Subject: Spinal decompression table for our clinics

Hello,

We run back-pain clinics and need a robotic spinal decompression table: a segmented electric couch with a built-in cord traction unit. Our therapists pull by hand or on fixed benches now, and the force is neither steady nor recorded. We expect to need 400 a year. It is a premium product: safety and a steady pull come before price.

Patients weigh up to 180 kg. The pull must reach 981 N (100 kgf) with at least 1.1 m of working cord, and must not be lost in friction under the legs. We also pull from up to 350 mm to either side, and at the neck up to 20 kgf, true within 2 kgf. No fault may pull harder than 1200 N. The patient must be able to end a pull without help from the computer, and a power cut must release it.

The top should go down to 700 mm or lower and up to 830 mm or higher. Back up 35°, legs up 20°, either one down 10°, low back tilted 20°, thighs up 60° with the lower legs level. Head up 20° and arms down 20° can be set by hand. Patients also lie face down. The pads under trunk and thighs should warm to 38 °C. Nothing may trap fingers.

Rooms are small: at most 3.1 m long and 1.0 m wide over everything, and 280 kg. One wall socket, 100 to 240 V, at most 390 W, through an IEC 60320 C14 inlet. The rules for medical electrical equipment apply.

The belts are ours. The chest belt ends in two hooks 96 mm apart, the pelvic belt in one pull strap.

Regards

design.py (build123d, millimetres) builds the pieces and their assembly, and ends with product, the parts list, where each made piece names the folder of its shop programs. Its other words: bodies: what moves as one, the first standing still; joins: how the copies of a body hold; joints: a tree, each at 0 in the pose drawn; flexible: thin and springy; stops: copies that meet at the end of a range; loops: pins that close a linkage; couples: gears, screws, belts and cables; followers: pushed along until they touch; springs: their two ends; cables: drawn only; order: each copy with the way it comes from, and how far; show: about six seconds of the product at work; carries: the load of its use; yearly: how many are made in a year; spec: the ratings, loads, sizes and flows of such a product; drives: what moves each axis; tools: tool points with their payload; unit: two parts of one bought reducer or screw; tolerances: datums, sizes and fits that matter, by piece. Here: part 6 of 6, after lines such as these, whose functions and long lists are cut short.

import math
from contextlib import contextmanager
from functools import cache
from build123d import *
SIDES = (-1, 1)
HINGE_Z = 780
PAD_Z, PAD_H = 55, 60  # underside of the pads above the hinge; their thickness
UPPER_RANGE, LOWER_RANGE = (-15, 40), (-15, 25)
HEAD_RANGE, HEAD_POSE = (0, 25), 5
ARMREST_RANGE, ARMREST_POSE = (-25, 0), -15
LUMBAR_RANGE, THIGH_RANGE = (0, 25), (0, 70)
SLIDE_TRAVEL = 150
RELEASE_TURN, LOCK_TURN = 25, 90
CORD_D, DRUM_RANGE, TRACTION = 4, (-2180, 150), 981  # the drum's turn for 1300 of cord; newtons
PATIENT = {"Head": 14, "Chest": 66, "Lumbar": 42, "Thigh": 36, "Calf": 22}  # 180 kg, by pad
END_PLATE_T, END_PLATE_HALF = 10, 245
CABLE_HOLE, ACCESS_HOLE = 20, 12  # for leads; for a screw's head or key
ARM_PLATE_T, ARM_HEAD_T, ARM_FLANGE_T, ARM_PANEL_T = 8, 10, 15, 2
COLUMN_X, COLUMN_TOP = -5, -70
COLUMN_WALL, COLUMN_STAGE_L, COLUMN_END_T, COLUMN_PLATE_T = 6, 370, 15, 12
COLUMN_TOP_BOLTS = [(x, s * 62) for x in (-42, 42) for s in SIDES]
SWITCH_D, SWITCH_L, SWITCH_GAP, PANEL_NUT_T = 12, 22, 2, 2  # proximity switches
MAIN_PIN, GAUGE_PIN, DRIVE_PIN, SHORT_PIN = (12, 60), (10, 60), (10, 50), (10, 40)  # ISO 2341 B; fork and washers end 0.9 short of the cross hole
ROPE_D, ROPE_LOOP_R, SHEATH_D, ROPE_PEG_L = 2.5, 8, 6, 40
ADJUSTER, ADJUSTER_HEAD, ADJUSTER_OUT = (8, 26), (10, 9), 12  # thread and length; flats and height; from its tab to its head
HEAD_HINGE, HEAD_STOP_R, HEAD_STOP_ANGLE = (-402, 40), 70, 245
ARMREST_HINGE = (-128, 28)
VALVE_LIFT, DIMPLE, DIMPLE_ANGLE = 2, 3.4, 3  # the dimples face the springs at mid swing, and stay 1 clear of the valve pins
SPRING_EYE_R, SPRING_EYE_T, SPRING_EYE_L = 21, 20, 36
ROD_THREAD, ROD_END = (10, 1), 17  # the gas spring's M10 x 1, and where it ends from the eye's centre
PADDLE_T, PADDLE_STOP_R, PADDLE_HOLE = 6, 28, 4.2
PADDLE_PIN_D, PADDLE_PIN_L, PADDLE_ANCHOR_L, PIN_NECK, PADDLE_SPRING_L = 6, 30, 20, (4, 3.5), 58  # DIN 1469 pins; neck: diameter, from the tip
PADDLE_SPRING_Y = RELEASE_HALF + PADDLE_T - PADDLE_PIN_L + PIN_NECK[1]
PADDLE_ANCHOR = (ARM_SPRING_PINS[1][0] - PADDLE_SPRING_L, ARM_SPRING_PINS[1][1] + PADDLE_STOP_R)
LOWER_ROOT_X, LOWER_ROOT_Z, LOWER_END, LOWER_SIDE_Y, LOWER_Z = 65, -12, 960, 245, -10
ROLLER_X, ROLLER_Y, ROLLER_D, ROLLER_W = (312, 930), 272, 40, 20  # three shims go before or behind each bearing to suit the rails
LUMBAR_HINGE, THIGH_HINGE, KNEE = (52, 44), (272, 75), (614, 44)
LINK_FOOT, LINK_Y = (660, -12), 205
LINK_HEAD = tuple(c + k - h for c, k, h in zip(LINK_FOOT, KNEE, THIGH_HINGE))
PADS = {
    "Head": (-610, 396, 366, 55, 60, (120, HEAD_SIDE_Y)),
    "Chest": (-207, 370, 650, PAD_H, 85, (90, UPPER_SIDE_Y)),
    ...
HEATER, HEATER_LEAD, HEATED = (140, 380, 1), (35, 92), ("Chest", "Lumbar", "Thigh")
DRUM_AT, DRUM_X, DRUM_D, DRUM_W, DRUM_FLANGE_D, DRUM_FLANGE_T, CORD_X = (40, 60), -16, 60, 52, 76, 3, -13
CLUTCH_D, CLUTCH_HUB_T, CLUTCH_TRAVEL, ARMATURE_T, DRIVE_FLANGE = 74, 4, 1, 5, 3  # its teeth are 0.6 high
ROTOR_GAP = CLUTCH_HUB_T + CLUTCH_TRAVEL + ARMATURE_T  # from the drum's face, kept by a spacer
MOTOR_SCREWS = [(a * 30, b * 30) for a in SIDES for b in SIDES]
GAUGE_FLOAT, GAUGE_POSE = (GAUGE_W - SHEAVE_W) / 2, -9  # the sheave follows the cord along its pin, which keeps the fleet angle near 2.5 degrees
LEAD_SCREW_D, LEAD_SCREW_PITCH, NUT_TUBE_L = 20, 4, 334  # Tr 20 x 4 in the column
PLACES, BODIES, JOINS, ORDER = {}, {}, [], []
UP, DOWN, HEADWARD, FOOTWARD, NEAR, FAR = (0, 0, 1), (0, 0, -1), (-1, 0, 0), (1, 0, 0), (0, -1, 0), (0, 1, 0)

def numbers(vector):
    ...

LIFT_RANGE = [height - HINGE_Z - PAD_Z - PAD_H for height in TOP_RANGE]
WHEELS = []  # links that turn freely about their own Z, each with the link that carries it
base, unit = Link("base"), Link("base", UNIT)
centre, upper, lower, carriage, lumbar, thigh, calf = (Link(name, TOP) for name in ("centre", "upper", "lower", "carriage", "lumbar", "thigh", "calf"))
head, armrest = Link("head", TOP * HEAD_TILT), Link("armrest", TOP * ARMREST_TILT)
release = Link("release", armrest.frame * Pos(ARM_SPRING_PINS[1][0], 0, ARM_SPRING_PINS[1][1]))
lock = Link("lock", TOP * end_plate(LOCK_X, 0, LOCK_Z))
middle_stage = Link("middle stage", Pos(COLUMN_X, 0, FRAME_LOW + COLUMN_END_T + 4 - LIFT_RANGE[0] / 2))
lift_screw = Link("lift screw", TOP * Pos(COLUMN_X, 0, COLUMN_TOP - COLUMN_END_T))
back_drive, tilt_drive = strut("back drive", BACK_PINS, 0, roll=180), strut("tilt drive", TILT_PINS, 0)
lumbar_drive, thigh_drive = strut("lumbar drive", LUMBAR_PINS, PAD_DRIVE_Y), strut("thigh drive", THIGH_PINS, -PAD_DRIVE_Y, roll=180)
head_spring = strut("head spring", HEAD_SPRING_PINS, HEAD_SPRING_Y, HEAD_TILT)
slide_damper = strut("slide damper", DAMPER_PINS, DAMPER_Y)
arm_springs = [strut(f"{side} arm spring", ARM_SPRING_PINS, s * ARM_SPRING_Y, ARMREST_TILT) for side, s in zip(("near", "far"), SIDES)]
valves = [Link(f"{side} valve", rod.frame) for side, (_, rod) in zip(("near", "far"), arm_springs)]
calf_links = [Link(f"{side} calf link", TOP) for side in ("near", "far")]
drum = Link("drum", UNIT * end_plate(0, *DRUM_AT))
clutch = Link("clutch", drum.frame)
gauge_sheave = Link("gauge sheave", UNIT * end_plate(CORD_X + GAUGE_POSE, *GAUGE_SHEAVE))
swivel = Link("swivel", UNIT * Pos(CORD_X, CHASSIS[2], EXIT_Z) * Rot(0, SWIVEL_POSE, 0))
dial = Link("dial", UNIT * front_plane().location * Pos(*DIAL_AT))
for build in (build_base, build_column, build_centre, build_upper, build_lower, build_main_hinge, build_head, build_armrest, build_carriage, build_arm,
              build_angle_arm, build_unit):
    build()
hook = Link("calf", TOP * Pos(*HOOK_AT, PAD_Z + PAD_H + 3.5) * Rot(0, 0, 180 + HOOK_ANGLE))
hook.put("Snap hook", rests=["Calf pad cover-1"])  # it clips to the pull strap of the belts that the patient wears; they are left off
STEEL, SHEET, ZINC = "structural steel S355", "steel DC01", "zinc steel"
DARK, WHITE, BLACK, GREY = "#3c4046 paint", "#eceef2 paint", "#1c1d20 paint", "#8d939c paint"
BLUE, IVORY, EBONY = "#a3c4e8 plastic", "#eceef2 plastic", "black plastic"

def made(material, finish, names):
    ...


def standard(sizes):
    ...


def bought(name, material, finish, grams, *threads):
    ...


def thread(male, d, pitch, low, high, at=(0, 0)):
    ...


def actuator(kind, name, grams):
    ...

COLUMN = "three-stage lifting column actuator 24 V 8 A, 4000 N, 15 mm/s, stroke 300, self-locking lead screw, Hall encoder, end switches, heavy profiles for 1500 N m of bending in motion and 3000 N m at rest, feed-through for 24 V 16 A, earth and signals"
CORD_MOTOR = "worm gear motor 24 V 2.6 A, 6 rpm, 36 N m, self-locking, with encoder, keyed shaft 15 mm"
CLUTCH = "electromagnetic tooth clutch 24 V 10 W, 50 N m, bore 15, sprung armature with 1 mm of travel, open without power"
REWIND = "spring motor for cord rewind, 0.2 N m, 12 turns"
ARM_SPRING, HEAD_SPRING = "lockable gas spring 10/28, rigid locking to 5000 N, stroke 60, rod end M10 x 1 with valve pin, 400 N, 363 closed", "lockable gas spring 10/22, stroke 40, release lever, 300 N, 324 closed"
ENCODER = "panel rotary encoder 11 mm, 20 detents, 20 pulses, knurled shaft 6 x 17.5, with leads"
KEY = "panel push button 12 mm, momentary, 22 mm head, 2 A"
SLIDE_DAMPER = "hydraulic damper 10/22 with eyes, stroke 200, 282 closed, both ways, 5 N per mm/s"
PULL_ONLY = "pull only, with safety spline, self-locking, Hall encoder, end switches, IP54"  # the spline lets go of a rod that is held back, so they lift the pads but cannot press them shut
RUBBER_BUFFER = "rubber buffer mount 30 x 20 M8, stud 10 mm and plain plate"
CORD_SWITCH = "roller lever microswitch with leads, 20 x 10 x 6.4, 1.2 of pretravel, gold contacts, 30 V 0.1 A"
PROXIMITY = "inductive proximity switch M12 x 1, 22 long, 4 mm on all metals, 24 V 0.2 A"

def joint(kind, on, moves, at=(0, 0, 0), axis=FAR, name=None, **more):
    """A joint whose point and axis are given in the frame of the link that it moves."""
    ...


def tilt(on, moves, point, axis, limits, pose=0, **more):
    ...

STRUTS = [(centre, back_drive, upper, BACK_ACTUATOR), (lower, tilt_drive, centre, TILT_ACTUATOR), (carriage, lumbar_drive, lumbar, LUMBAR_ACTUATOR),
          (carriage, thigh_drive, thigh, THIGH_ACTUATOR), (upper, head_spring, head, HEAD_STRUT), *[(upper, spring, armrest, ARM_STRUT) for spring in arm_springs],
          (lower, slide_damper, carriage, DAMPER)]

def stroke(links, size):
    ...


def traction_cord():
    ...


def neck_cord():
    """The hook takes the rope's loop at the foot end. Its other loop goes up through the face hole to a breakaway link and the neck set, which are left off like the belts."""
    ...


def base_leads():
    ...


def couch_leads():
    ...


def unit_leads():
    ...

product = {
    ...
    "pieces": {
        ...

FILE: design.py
        **made(STEEL, "#c4c4c8 paint", "Rail end cap"),
        **made(STEEL, DARK, "Head side tube, Head cross tube, Head knuckle, Head spring ear"),
        **made(STEEL, DARK, "Armrest tube, Armrest tie, Armrest knuckle, Armrest carrier, Release hanger, Release paddle, Spring eye"),
        **made(STEEL, DARK, "Lower root tube, Lower side tube, Lower hub plate, Slide guard, Yoke leg, Yoke bar, Yoke tube, Slide catch, Neck cord stub, Tilt head lug, Control tray, Roller boss"),
        **made(STEEL, BLACK, "Spine tube, Keel, Backbone, Backbone cap, Home buffer seat, Damper lug"),
        **made("structural steel S700MC", DARK, "Near slide rail, Far slide rail"),
        **made(STEEL, DARK, "Carriage cross tube, Carriage stop tube, Stop boss, Lumbar hinge lug, Actuator hanger, Link foot lug"),
        **made(STEEL, DARK, "Carriage loom tab, Cover bracket, Cover post, Rail end plate, Lock hanger, Calf link, Link head lug, Knee lug, Calf side tube, Calf cross tube"),
        **made(STEEL, DARK, "Lumbar side tube, Thigh side tube, Pad cross tube, Pad knuckle, Thigh knuckle, Lumbar lever, Thigh lever"),
        **made(STEEL, ZINC, "Lock dog, Lock tube, Stop post, Shell strap, Unit chassis, Gauge cheek, Swivel spindle, Swivel cheek, Pulley post"),
        **made("steel C45", "blackened steel", "Hinge pin, Lock shaft"),
        **made("alloy steel 42CrMo4", "blackened steel", "Release shaft, Armrest sleeve"),
        **made(SHEET, WHITE, "Near armrest cover, Far armrest cover, Near side cover, Far side cover, End cover, Rear panel"),
        **made(SHEET, ZINC, "Board carrier"),
        **made("aluminium 5052-H32", WHITE, "Deck, Lower shroud, Near upper shroud, Far upper shroud, Upper arm panel, Lower arm panel"),
        **made("aluminium 6061-T6", "aluminium", "Guide pulley, Cord sheave, Motor bracket, End bracket, Exit post, Swivel housing, Cord drum, Feeler block"),
        **made("aluminium 7075-T6", "aluminium", "Gauge beam"),
        **made("acetal (POM)", IVORY, "Slide roller, Cord keeper"),
        **made("PC-ABS V0", IVORY, "Upper shell, Lower shell"),
        **made("PC-ABS V0", BLUE, "Left handle, Right handle, Left handle foot, Right handle foot"),
        **made("ABS", IVORY, "Hinge cap, Dial"),
        **made("ABS", "#7fa9d6 plastic", "Lock knob"),
        **made("acrylic", "#7db4ec plastic", "Cap light ring, Dial light ring"),
        **made("acrylic", "#5f8fe8 plastic", "Light diffuser"),
        **made("acrylic", "#666c7c plastic", "Cap disc"),
        **made("acrylic", EBONY, "Fascia"),
        **made("plywood", "plywood", ", ".join(f"{name} pad board" for name in PADS)),
        **made("foam", "#e8e0c0 plastic", ", ".join(f"{name} pad foam" for name in PADS)),
        **made("fabric", BLUE, ", ".join(f"{name} pad cover" for name in PADS)),
        **made("FR4", "green plastic", "Main board, Motor board"),
        **standard({f"Screw {size}": f"ISO7380 {size}" for size in ("M3x6", "M3x8", "M4x8", "M4x16")}),
        **standard({f"Screw {size}": f"ISO4762 {size}" for size in ("M2x12", "M6x12", "M8x20")}),
        **standard({f"Thread-locked screw {size}": f"ISO7380 {size}" for size in ("M4x12", "M8x16")}),
        **standard({f"Thread-locked screw {size}": f"ISO4762 {size}" for size in ("M6x20", "M10x25", "M12x90")}),
        **standard({"Lock stop screw": "ISO4762 M8x10", "Slide stop screw": "ISO4762 M10x60", "Thin nut M10x1": "ISO4035 M10x1", "Tapping screw": "TAPPING 4.2x13",
                    "Nut M8": "ISO4032 M8", "Washer M10": "ISO7089 M10", "Thin nut M12": "ISO4035 M12", "Board standoff": "STANDOFF M3x10", "Rubber rest": "FOOT 20x2",
                    "Bearing inner ring": "BEARING 6200", "Bearing outer ring": "BEARING 6200", "Swivel bearing inner ring": "BEARING 6005", "Swivel bearing outer ring": "BEARING 6005",
                    "Bracket dowel": "ISO2338 5x12", "Keeper pin": "ISO2338 5x28", "Lock pin": "ISO2338 6x24", "Stem dowel": "ISO2338 8x20"}),
        **standard({f"Countersunk screw {size}": f"ISO10642 {size}" for size in ("M4x20", "M6x20", "M6x30", "M8x25")}),
        **{name: bought(f"shoulder screw 10 x {length}, M8, ISO 7379, 12.9, with thread lock patch", "alloy steel", "blackened steel", 21, thread(True, 8, 1.25, -2.8, -13))
           for name, length in (("Shoulder screw 10x10", 10), ("Head stop pin", 10), ("Shoulder screw 10x12", 12), ("Armrest stop pin", 12))},
        **{f"Clevis pin {d}x{length}": bought(f"clevis pin ISO2341 B {d} x {length}, 3.2 mm cross hole, hardened and ground", "hardened steel", "bright steel", grams)
           for (d, length), grams in ((SHORT_PIN, 32), (DRIVE_PIN, 38), (GAUGE_PIN, 44), (MAIN_PIN, 62))},
        **{name: bought(f"grooved pin with neck DIN 1469 C, 6 x {length}", "steel", ZINC, grams)
           for name, length, grams in (("Paddle stop pin", PADDLE_PIN_L, 6.4), ("Spring anchor pin", PADDLE_ANCHOR_L, 4.2), ("Rope peg", ROPE_PEG_L, 8.6))},
        "Cable adjuster": bought("hollow adjusting screw M8 x 26 for a Bowden sheath of 6", "steel", ZINC, 12, thread(True, 8, 1.25, 0, -ADJUSTER[1])),
        "Grip ring": {**bought("gripping ring clip for a shaft of 30 without groove, 1.5 thick", "spring steel", "blackened steel", 5.7), "flexible": True},
        "Paddle spring": {**bought("extension spring 1.2 x 10, eyes, 45 long when free, 7 N initial tension, 1.3 N/mm: 29 N as fitted", "spring steel", ZINC, 6.5), "flexible": True},
        "Release bush": bought("PTFE-lined flanged bush ISO 3547, 20 x 23 x 11.5", "steel", "bronze", 12.4),
        "Hinge shim": bought("shim ring 25 x 35 x 1, steel, DIN 988", "steel", "bright steel", 3.7),
        "Clutch spacer": bought("spacer sleeve 15 x 21 x 7, steel, ground", "steel", "bright steel", 9.3),
        "Buffer foot": bought(RUBBER_BUFFER, "steel", ZINC, 15, thread(True, 8, 1.25, 0, -10)),
        "Buffer rubber": {**bought(RUBBER_BUFFER, "rubber", "black rubber", 13), "flexible": True},
        "Buffer face": bought(RUBBER_BUFFER, "steel", ZINC, 11),
        **{f"Split pin {d}": bought(f"split pin ISO 1234 3.2 x {length}, opened", "mild steel", ZINC, 1) for d, length in ((10, 20), (12, 22))},
        **{f"Pin washer {d}": bought(f"washer for clevis pins ISO 8738, {d}", "steel", ZINC, grams) for d, grams in ((10, 4.6), (12, 8.8))},
        "Pivot bush": bought("PTFE-lined flanged bush ISO 3547, 10 x 12 x 9", "steel", "bronze", 3.4),
        "Hinge bush": bought("PTFE-lined flanged bush ISO 3547, 25 x 28 x 11.5", "steel", "bronze", 14.7),
        "Drive bush": bought("oiled sintered bronze bush with flange ISO 2795, 15 x 21 x 15", "sintered bronze", "bronze", 21.3),
        "Needle bearing": bought("needle bearing HK 1012, greased", "bearing steel", "bright steel", 4.8),
        "Shim ring": bought("shim ring 10 x 16 x 1, steel, DIN 988", "steel", "bright steel", 1),
        "Circlip": {**bought("shaft circlip DIN 471 25 x 1.2, groove 23.9 x 1.3", "spring steel", "blackened steel", 1.8), "flexible": True},
        "Parallel key": bought("parallel key DIN 6885 A 5 x 5 x 25", "steel C45", "bright steel", 4.7),
        "Spring washer M8": bought("spring lock washer M8, DIN 127 B, 8.1 x 14.8 x 2", "spring steel", ZINC, 1.8),
        "Serrated washer M4": bought("serrated lock washer M4, DIN 6798 A, 4.3 x 8", "spring steel", ZINC, 0.2),
        "Wave washer": bought("crest-to-crest wave spring washer 27 x 34, 6 high when free, 80 N at 3", "spring steel", "bright steel", 2),
        "Rivet nut": bought("blind rivet nut M4, flat head, sheet 0.5-3, steel", "mild steel", ZINC, 1.4, thread(False, 4, 0.7, -5.5, -10)),
        "Tee nut": bought("tee nut M6 x 12, four prongs, steel", "mild steel", ZINC, 4.4, thread(False, 6, 1, -10.7, 1.3)),
        "Weld stud": bought("weld screw M5 x 16, flat head 18 x 2, aluminium AlMg3", "aluminium 5754", "aluminium", 2.2, thread(True, 5, 0.8, 4, 18)),
        "Flange nut M5": bought("serrated flange nut M5, class 8, zinc plated, DIN 6923", "steel", ZINC, 2.1, thread(False, 5, 0.8, 0, 5)),
        "Panel nut M7": bought("thin panel nut M7x0.75, hexagon 10, 2 thick, brass", "brass", "nickel", 0.8, thread(False, 7, 0.75, 0, 2)),
        "Panel nut M12": bought("thin panel nut M12x1, hexagon 14, 2 thick, brass", "brass", "nickel", 1, thread(False, 12, 1, 0, 2)),
        "Levelling foot": bought("levelling foot, fixed base M12 x 50, base 50, 450 kg", "steel", EBONY, 75, thread(True, 12, 1.75, 14, 64)),
        "Tube plug": bought("tube end plug for tube 50 x 25 x 3", "polyethylene", "#aab0ba plastic", 9),
        "Stem plug": bought("tube end plug for tube 50 x 40 x 4", "polyethylene", "#aab0ba plastic", 14),
        "Stub plug": bought("tube end plug for tube 25 x 25 x 3", "polyethylene", "#aab0ba plastic", 5),
        **{name: bought(f"rubber grommet for a hole of {hole}, wall {wall}", "rubber", "black rubber", grams) for name, hole, wall, grams in (
            ("Grommet 20", CABLE_HOLE, 3, 2), ("Arm head grommet", CABLE_HOLE, ARM_HEAD_T, 2), ("End plate grommet", CABLE_HOLE, END_PLATE_T, 2))},
        "Saddle grommet": bought("oval rubber grommet for a slot of 64 x 24, wall 12", "rubber", "black rubber", 4),
        "Loom clamp": bought("cable clamp with rubber lining for 8 leads of 3 to 7 mm, 84 long", "PA6", EBONY, 8),
        "Cable clip": bought("self-adhesive cable clip for 5 to 8 mm, base 18 x 18", "PA6", EBONY, 1),
        "Snap hook": bought("pear-shaped snap hook 70 x 7, 180 kg", "mild steel", ZINC, 45),
        "Column base stage": bought(COLUMN, "aluminium", BLACK, 8000),
        "Column middle stage": bought(COLUMN, "aluminium", BLACK, 3900),
        "Column top stage": bought(COLUMN, "aluminium", BLACK, 4900, *[thread(False, 10, 1.5, 0, -COLUMN_END_T, p) for p in COLUMN_TOP_BOLTS]),
        "Column motor": bought(COLUMN, "steel", BLACK, 1500),
        "Column screw": bought(COLUMN, "steel", "bright steel", 850),
        **actuator("Tilt", "electric linear actuator 24 V 8 A, 12000 N, 5 mm/s, stroke 200, self-locking, safety nut, Hall encoder, end switches, IP54", (2500, 500, 950)),
        **actuator("Back", "electric linear actuator 24 V 8 A, 10000 N, 6 mm/s, stroke 120, self-locking, safety nut, Hall encoder, end switches, IP54", (2500, 340, 650)),
        **actuator("Lumbar", f"compact electric linear actuator 24 V 3 A, 3500 N, 6 mm/s, stroke 35, 270 closed, {PULL_ONLY}", (900, 250, 400)),
        **actuator("Thigh", f"compact electric linear actuator 24 V 3 A, 3500 N, 6 mm/s, stroke 140, {PULL_ONLY}", (900, 250, 400)),
        "Head spring tube": bought(HEAD_SPRING, "steel", BLACK, 260),
        "Head spring rod": bought(HEAD_SPRING, "steel", "chrome", 130),
        "Head spring lever": bought(HEAD_SPRING, "PA6-GF30", EBONY, 15),
        "Arm spring tube": bought(ARM_SPRING, "steel", DARK, 450),
        "Arm spring rod": bought(ARM_SPRING, "steel", "chrome", 112, thread(True, *ROD_THREAD, -ROD_END, -SPRING_EYE_L - 8)),
        "Valve pin": bought(ARM_SPRING, "steel", "bright steel", 2),
        "Slide damper tube": bought(SLIDE_DAMPER, "steel", BLACK, 290),
        "Slide damper rod": bought(SLIDE_DAMPER, "steel", "chrome", 170),
        "Cord motor": bought(CORD_MOTOR, "aluminium", GREY, 1900, *[thread(False, 6, 1, 0, 12, p) for p in MOTOR_SCREWS]),
        "Cord motor shaft": bought(CORD_MOTOR, "steel", "bright steel", 400),
        "Clutch coil": bought(CLUTCH, "steel", "blackened steel", 240),
        "Clutch rotor": bought(CLUTCH, "steel", ZINC, 400),
        "Clutch hub": bought(CLUTCH, "steel", ZINC, 130),
        "Clutch armature": bought(CLUTCH, "steel", ZINC, 115),
        "Rewind case": bought(REWIND, "steel", ZINC, 110),
        "Rewind arbor": bought(REWIND, "PA6", EBONY, 12),
        "Mains inlet": bought("IEC 60320 C14 mains inlet with two-pole switch and fuses, 250 V 10 A", "PA6", EBONY, 30),
        "Terminal block": bought("shrouded mains terminal block, 3 poles, 250 V 16 A", "PA6", IVORY, 25),
        "Couch contactor": bought("two-pole contactor, 250 V 16 A, open without power, coil 24 V DC 2 W with suppressor", "PA6", GREY, 140),
        "Earth terminal": bought("earth ring terminal 1.5 mm2, M4", "copper", "tin", 1.5),
        "Mains adapter": bought("medical power supply, class II, 100-240 V to 24 V 3.75 A, 90 W", "PC", EBONY, 450),
        "Couch supply": bought("enclosed medical power supply, 100-240 V to 24 V 12.5 A, 300 W", "aluminium", "aluminium", 850),
        "Control box": bought("medical actuator control box 24 V DC 12.5 A, five motor channels, RS-422 port, enable, interlock and safety edge inputs, heater and light outputs", "PC", EBONY, 1000),
        "Safety edge": bought("self-adhesive membrane safety edge switch 20 x 2, 1015 long, punched for three screw heads, 10 N, monitored, 24 V", "PET", IVORY, 50),
        "Hand control": bought("hand control with 12 keys and magnet back, 24 V", "ABS", "#d5d8de plastic", 150),
        "Light strip": bought("LED strip 24 V 3 W, blue, 615 long, self-adhesive", "silicone", "#4f8cff plastic", 25),
        "Pad heater": bought("heating mat 24 V 20 W, 140 x 380, with thermistor and thermal cut-out", "fabric", "#707070 plastic", 50),
        "Patient switch": bought("patient stop switch, hand-held, changeover contact, 24 V 2 A", "ABS", "#d5d8de plastic", 45),
        **{f"{name} switch": bought(f"{PROXIMITY}, normally {state}", "brass", "nickel", 14, thread(True, 12, 1, 0, SWITCH_L - 3)) for name, state in (("Interlock", "closed"), ("Lock", "open"))},
        "Cord switch case": bought(CORD_SWITCH, "PBT", EBONY, 1.7),
        "Cord switch lever": bought(CORD_SWITCH, "stainless steel", "bright steel", 0.4),
        "Strain gauge": bought("dual foil strain gauge 350 ohm, half bridge", "polyimide", "#b8741a plastic", 0.1),
        "Touch screen": bought("5.7 inch colour touch screen module 640 x 480, serial, 5 V 2.5 W", "glass", "#14161a plastic", 260),
        **{f"{kind} key": bought(f"{KEY}, {colour}", "PC", finish, 8, thread(True, 12, 1, 0, -12))
           for kind, colour, finish in (("Power", "white, two poles", "#d9e2f0 plastic"), ("Stop", "red, normally closed", "#d8232a plastic"), ("Menu", "dark blue", "#23405f plastic"))},
        "Encoder body": bought(ENCODER, "zinc", ZINC, 4, thread(True, 7, 0.75, 0.5, 7)),
        "Encoder shaft": bought(ENCODER, "aluminium", "aluminium", 1.4),
        "Supply socket": bought("DC panel socket 5.5 x 2.5, 24 V 5 A, M12", "brass", "nickel", 8, thread(True, 12, 1, 0, -10)),
        "Patient socket": bought("circular panel socket, 3 poles, 24 V 4 A, M12", "brass", "nickel", 8, thread(True, 12, 1, 0, -10)),
        "Couch socket": bought("circular panel socket, 8 poles, 24 V 2 A, M12", "brass", "nickel", 8, thread(True, 12, 1, 0, -10)),
        "Fuse holder": bought("panel fuse holder with slow fuse 5 x 20, 5 A 250 V, M12", "PA6", EBONY, 7, thread(True, 12, 1, 0, -10)),
    },

    "bodies": BODIES,
    "joins": JOINS,
    "joints": [
        joint("slide", base, centre, (COLUMN_X, 0, COLUMN_TOP), UP, "lift", range=LIFT_RANGE),
        joint("slide", base, middle_stage, axis=UP, range=[end / 2 for end in LIFT_RANGE]),
        joint("hinge", centre, lift_screw, axis=UP),
        # Each range holds with the other joints level. The control box keeps upper + lower + half of lumbar to 40, where the soft pads press on each other.
        # It keeps lower + thigh to 80, so that the stool never stands over centre, and its weight always holds it on its pull-only actuator.
        # Switches on the cradle keep the top at TILT_HEIGHT or above while either section dips, wherever the armrest is set.
        tilt(centre, upper, (0, 0), FAR, UPPER_RANGE),
        tilt(centre, lower, (0, 0), NEAR, LOWER_RANGE),
        tilt(upper, head, HEAD_HINGE, FAR, HEAD_RANGE, HEAD_POSE, holds_by=["Head spring tube-1", "Head spring rod-1"]),
        tilt(upper, armrest, ARMREST_HINGE, FAR, ARMREST_RANGE, ARMREST_POSE, holds_by=["Arm spring tube-1", "Arm spring rod-1"]),
        tilt(armrest, release, (0, 0), FAR, (0, RELEASE_TURN)),  # its two springs turn it back, so that the armrest locks when the paddle is let go
        *[joint("slide", rod, valve, axis=HEADWARD, range=[0, VALVE_LIFT]) for (_, rod), valve in zip(arm_springs, valves)],
        joint("slide", lower, carriage, (ROLLER_X[0], 0, LOWER_Z), FOOTWARD, "leg slide", range=[0, SLIDE_TRAVEL], holds_by="load"),
        joint("hinge", carriage, lock, axis=UP, range=[0, LOCK_TURN], holds_by=["Wave washer-1", "Lock hanger-2"]),
        tilt(carriage, lumbar, LUMBAR_HINGE, NEAR, LUMBAR_RANGE),
        tilt(carriage, thigh, THIGH_HINGE, NEAR, THIGH_RANGE),
        joint("hinge", thigh, calf, (KNEE[0], 0, KNEE[1])),
        *[joint("hinge", carriage, link, (LINK_FOOT[0], s * LINK_Y, LINK_FOOT[1])) for link, s in zip(calf_links, SIDES)],
        *[joint("hinge", on, cylinder) for on, (cylinder, _), *_ in STRUTS],
        *[stroke(links, size) for _, links, _, size in STRUTS],
        joint("hinge", unit, drum, axis=UP, range=list(DRUM_RANGE)),
        joint("slide", drum, clutch, (0, 0, DRUM_X + DRUM_W / 2 + ROTOR_GAP - ARMATURE_T / 2), DOWN, range=[0, CLUTCH_TRAVEL], holds_by="load"),  # the coil shuts it against its springs
        joint("hinge", unit, swivel, holds_by="load"),
        joint("turn-slide", unit, gauge_sheave, axis=UP, range=numbers(s * GAUGE_FLOAT - GAUGE_POSE for s in SIDES)),
        joint("hinge", unit, dial, axis=UP),
        *[joint("hinge", on, wheel, axis=UP) for wheel, on in WHEELS],
    ],
    "loops": [
        *[{"between": [rod.name, to.name], "at": rod.at(0, 0, 0), "axis": list(FAR)} for _, (_, rod), to, _ in STRUTS],
        *[{"between": [link.name, "calf"], "at": link.at(LINK_HEAD[0], s * LINK_Y, LINK_HEAD[1]), "axis": list(FAR)} for link, s in zip(calf_links, SIDES)],
    ],
    "couples": [
        {"follows": "middle stage", "drive": "lift", "ratio": 0.5, "between": ["Column middle stage-1", "Column top stage-1"], "unit": True},
        {"follows": "lift screw", "drive": "lift", "ratio": 360 / LEAD_SCREW_PITCH, "between": ["Column screw-1", "Column base stage-1"], "unit": True},
    ],
    "followers": [{"joint": valve.name, "between": [f"Valve pin-{k + 1}", "Release shaft-1"], "toward": -1} for k, valve in enumerate(valves)],
    "springs": [{"copy": f"Paddle spring-{k + 1}", "from": ["armrest", armrest.at(PADDLE_ANCHOR[0], s * PADDLE_SPRING_Y, PADDLE_ANCHOR[1])],
                 "to": ["release", release.at(0, s * PADDLE_SPRING_Y, PADDLE_STOP_R)]} for k, s in enumerate(SIDES)],
    "stops": [
        *[{"joint": "head", "at": a - HEAD_POSE, "between": ["Head stop pin-1", "Head hinge lug-1"]} for a in HEAD_RANGE],
        *[{"joint": "armrest", "at": a - ARMREST_POSE, "between": ["Armrest stop pin-1", "Upper hub plate-1"]} for a in ARMREST_RANGE],
        *[{"joint": "release", "at": a, "between": ["Paddle stop pin-1", "Release hanger-1"]} for a in (0, RELEASE_TURN)],
        {"joint": "leg slide", "at": 0, "between": ["Stop post-1", "Buffer face-1"]},
        {"joint": "leg slide", "at": SLIDE_TRAVEL, "between": ["Stop post-1", "Buffer face-2"]},
        {"joint": "lock", "at": 0, "between": ["Lock dog-1", "Lock stop screw-2"]},
        {"joint": "lock", "at": LOCK_TURN, "between": ["Lock dog-1", "Lock stop screw-1"]},
        {"joint": "clutch", "at": 0, "between": ["Clutch armature-1", "Clutch rotor-1"]},
        {"joint": "clutch", "at": CLUTCH_TRAVEL, "between": ["Clutch armature-1", "Clutch hub-1"]},
    ],
    # Rated: the bought drive's force on the joint's shortest lever. Peak: at the current limit, 1.25 times that in the control box and the rated 2.6 A in the bridge.
    # The brakes are the self-locking screws and worm.
    "drives": [
        {"joint": "lift", "by": ["Column base stage-1", "Column top stage-1"], "rated": 4000, "peak": 5000, "speed": 15, "brake": True},
        {"joint": "upper", "by": ["Back actuator tube-1", "Back actuator rod-1"], "rated": 1040, "peak": 1300, "speed": 2.8, "brake": True},
        {"joint": "lower", "by": ["Tilt actuator tube-1", "Tilt actuator rod-1"], "rated": 2840, "peak": 3550, "speed": 1, "brake": True},
        {"joint": "lumbar", "by": ["Lumbar actuator tube-1", "Lumbar actuator rod-1"], "rated": 140, "peak": 180, "speed": 4, "brake": True},
        {"joint": "thigh", "by": ["Thigh actuator tube-1", "Thigh actuator rod-1"], "rated": 315, "peak": 400, "speed": 3, "brake": True},
        {"joint": "drum", "by": ["Cord motor-1", "Cord motor shaft-1"], "rated": 36, "peak": 36, "speed": 36, "brake": True},
    ],
    "tools": [{"on": f"{name} pad cover-1", "at": [PADS[name][0], 0, HINGE_Z + PAD_Z + PAD_H], "payload_kg": kg} for name, kg in PATIENT.items()],
    "carries": [{"on": [f"{name} pad board-1"], "newtons": round(9.81 * kg)} for name, kg in PATIENT.items()],
    # Mains, 100-240 V, 4 A, stays in the base: fused inlet with switch > terminal block > adapter, and > contactor > couch supply.
    #   Tray, base, centre, upper and lower frames and carriage each have an earth screw. The mains cord is unplugged and left off
    # 24 V, 12.5 A, from the couch supply > column > control box, which runs one motor at a time: column, back and tilt 8 A, lumbar and thigh 3 A,
    #   each with its Hall encoder and end switches in the same lead; three heaters 0.8 A each with thermistor; floor lights 0.25 A; hand control (hold to run).
    #   Interlock: below TILT_HEIGHT the height switch is open, and a dip switch that opens then stops column, back and tilt from running down.
    #   The tilt actuator runs only while the lock switch sees the slide locked. A touch on a safety edge stops lumbar and thigh and lifts them again.
    #   A broken lead stops them likewise.
    # Link, 8 cores, from the unit's couch socket: the contactor's coil; RS-422 to the control box, by which the main board drives and reads the five couch axes
    #   and the lock switch; and the box's enable input, which is live only while the clutch is open, so that no axis runs against a taut cord.
    #   The main board starts a pull only with the couch at rest in the posture set, and allows for the tilt of a free slide.
    #   For the neck it allows for the sheath's friction, by one factor for a rising and one for a falling pull, both calibrated at the neck loop.
    # 24 V, 3.75 A, from the adapter > supply socket > 5 A fuse > motor board > soft-start switch, 0.9 A > H-bridge for the cord motor, limited to 2.6 A,
    #   and clutch 0.41 A. With the contactor's coil, 0.08 A, and the boards' own 0.22 A that is 3.3 A.
    #   Stop loop, 0.1 A: patient switch, stop key and both poles of the self-holding relay lie in series. The overload trip, which reads a gauge bridge of its own,
    #   drops the relay at 1080 N or when any of its four leads breaks; so does the patient switch's second contact. The power key's second pole sets it again.
    #   A stop cuts the couch's five drives at once. Without the controller, the motor pays out until the pull is under 50 N; then bridge and clutch go off.
    #   A timer takes their supply after 8 s in any case, and the main board, which reads loop, relay, supply and both bridges, can open the clutch too.
    # 5 V, 1 A and 3.3 V on the main board: touch screen, keys, dial, buzzer, motor encoder, measuring bridge, and the two cord switches,
    #   each of which breaks the controller's line to the bridge for its own direction. The one for the last turn is the cord's home.
    "cables": [traction_cord(), *neck_cord(), *base_leads(), *couch_leads(), *unit_leads()],
    "order": ORDER,
    # Dowel holes are reamed through both pieces once these are lined up and screwed tight.
    "tolerances": {"together": [["Unit chassis", "Motor bracket"], ["Unit chassis", "End bracket"], ["Arm head", "Angle arm foot"]]},
    "show": [
        {"move": {"lock": LOCK_TURN}, "seconds": 0.3},
        {"move": {"lift": -150, "upper": 22, "lower": 10, "head": 12}, "seconds": 1.3},
        {"move": {"lift": 0, "upper": 0, "lower": 0, "head": 0, "armrest": 15, "lumbar": 15, "thigh": 60}, "seconds": 1.3},
        {"move": {"armrest": 0, "lumbar": 0, "thigh": 0, "lower": -8}, "seconds": 1.1},
        {"move": {"lower": 0}, "seconds": 0.5},
        {"move": {"lock": 0}, "seconds": 0.3},
        {"light": True, "seconds": 0.2},
        {"move": {"drum": -215, "leg slide": 120}, "seconds": 1.2},
        {"move": {"drum": 0, "leg slide": 0}, "seconds": 1},
    ],
    "spec": {"size": [2770, None, 1020], "grams": 250300, "volts": 230, "watts": 390, "hot": {f"Pad heater-{k + 1}": 38 for k in range(len(HEATED))},
             "loads": [{"joint": "drum", "newton_metres": round(TRACTION * (DRUM_D + CORD_D) / 2000, 1)},
                       {"on": "Guide pulley-1", "newtons": 1240, "way": [-0.36, 0.92, 0.12]},  # the cord's full pull, round its bend
                       *[{"on": f"Armrest pad board-{k}", "newtons": round(9.81 * sum(PATIENT.values()) / 4)} for k in (1, 2)]]},  # he pushes up with half his weight
}
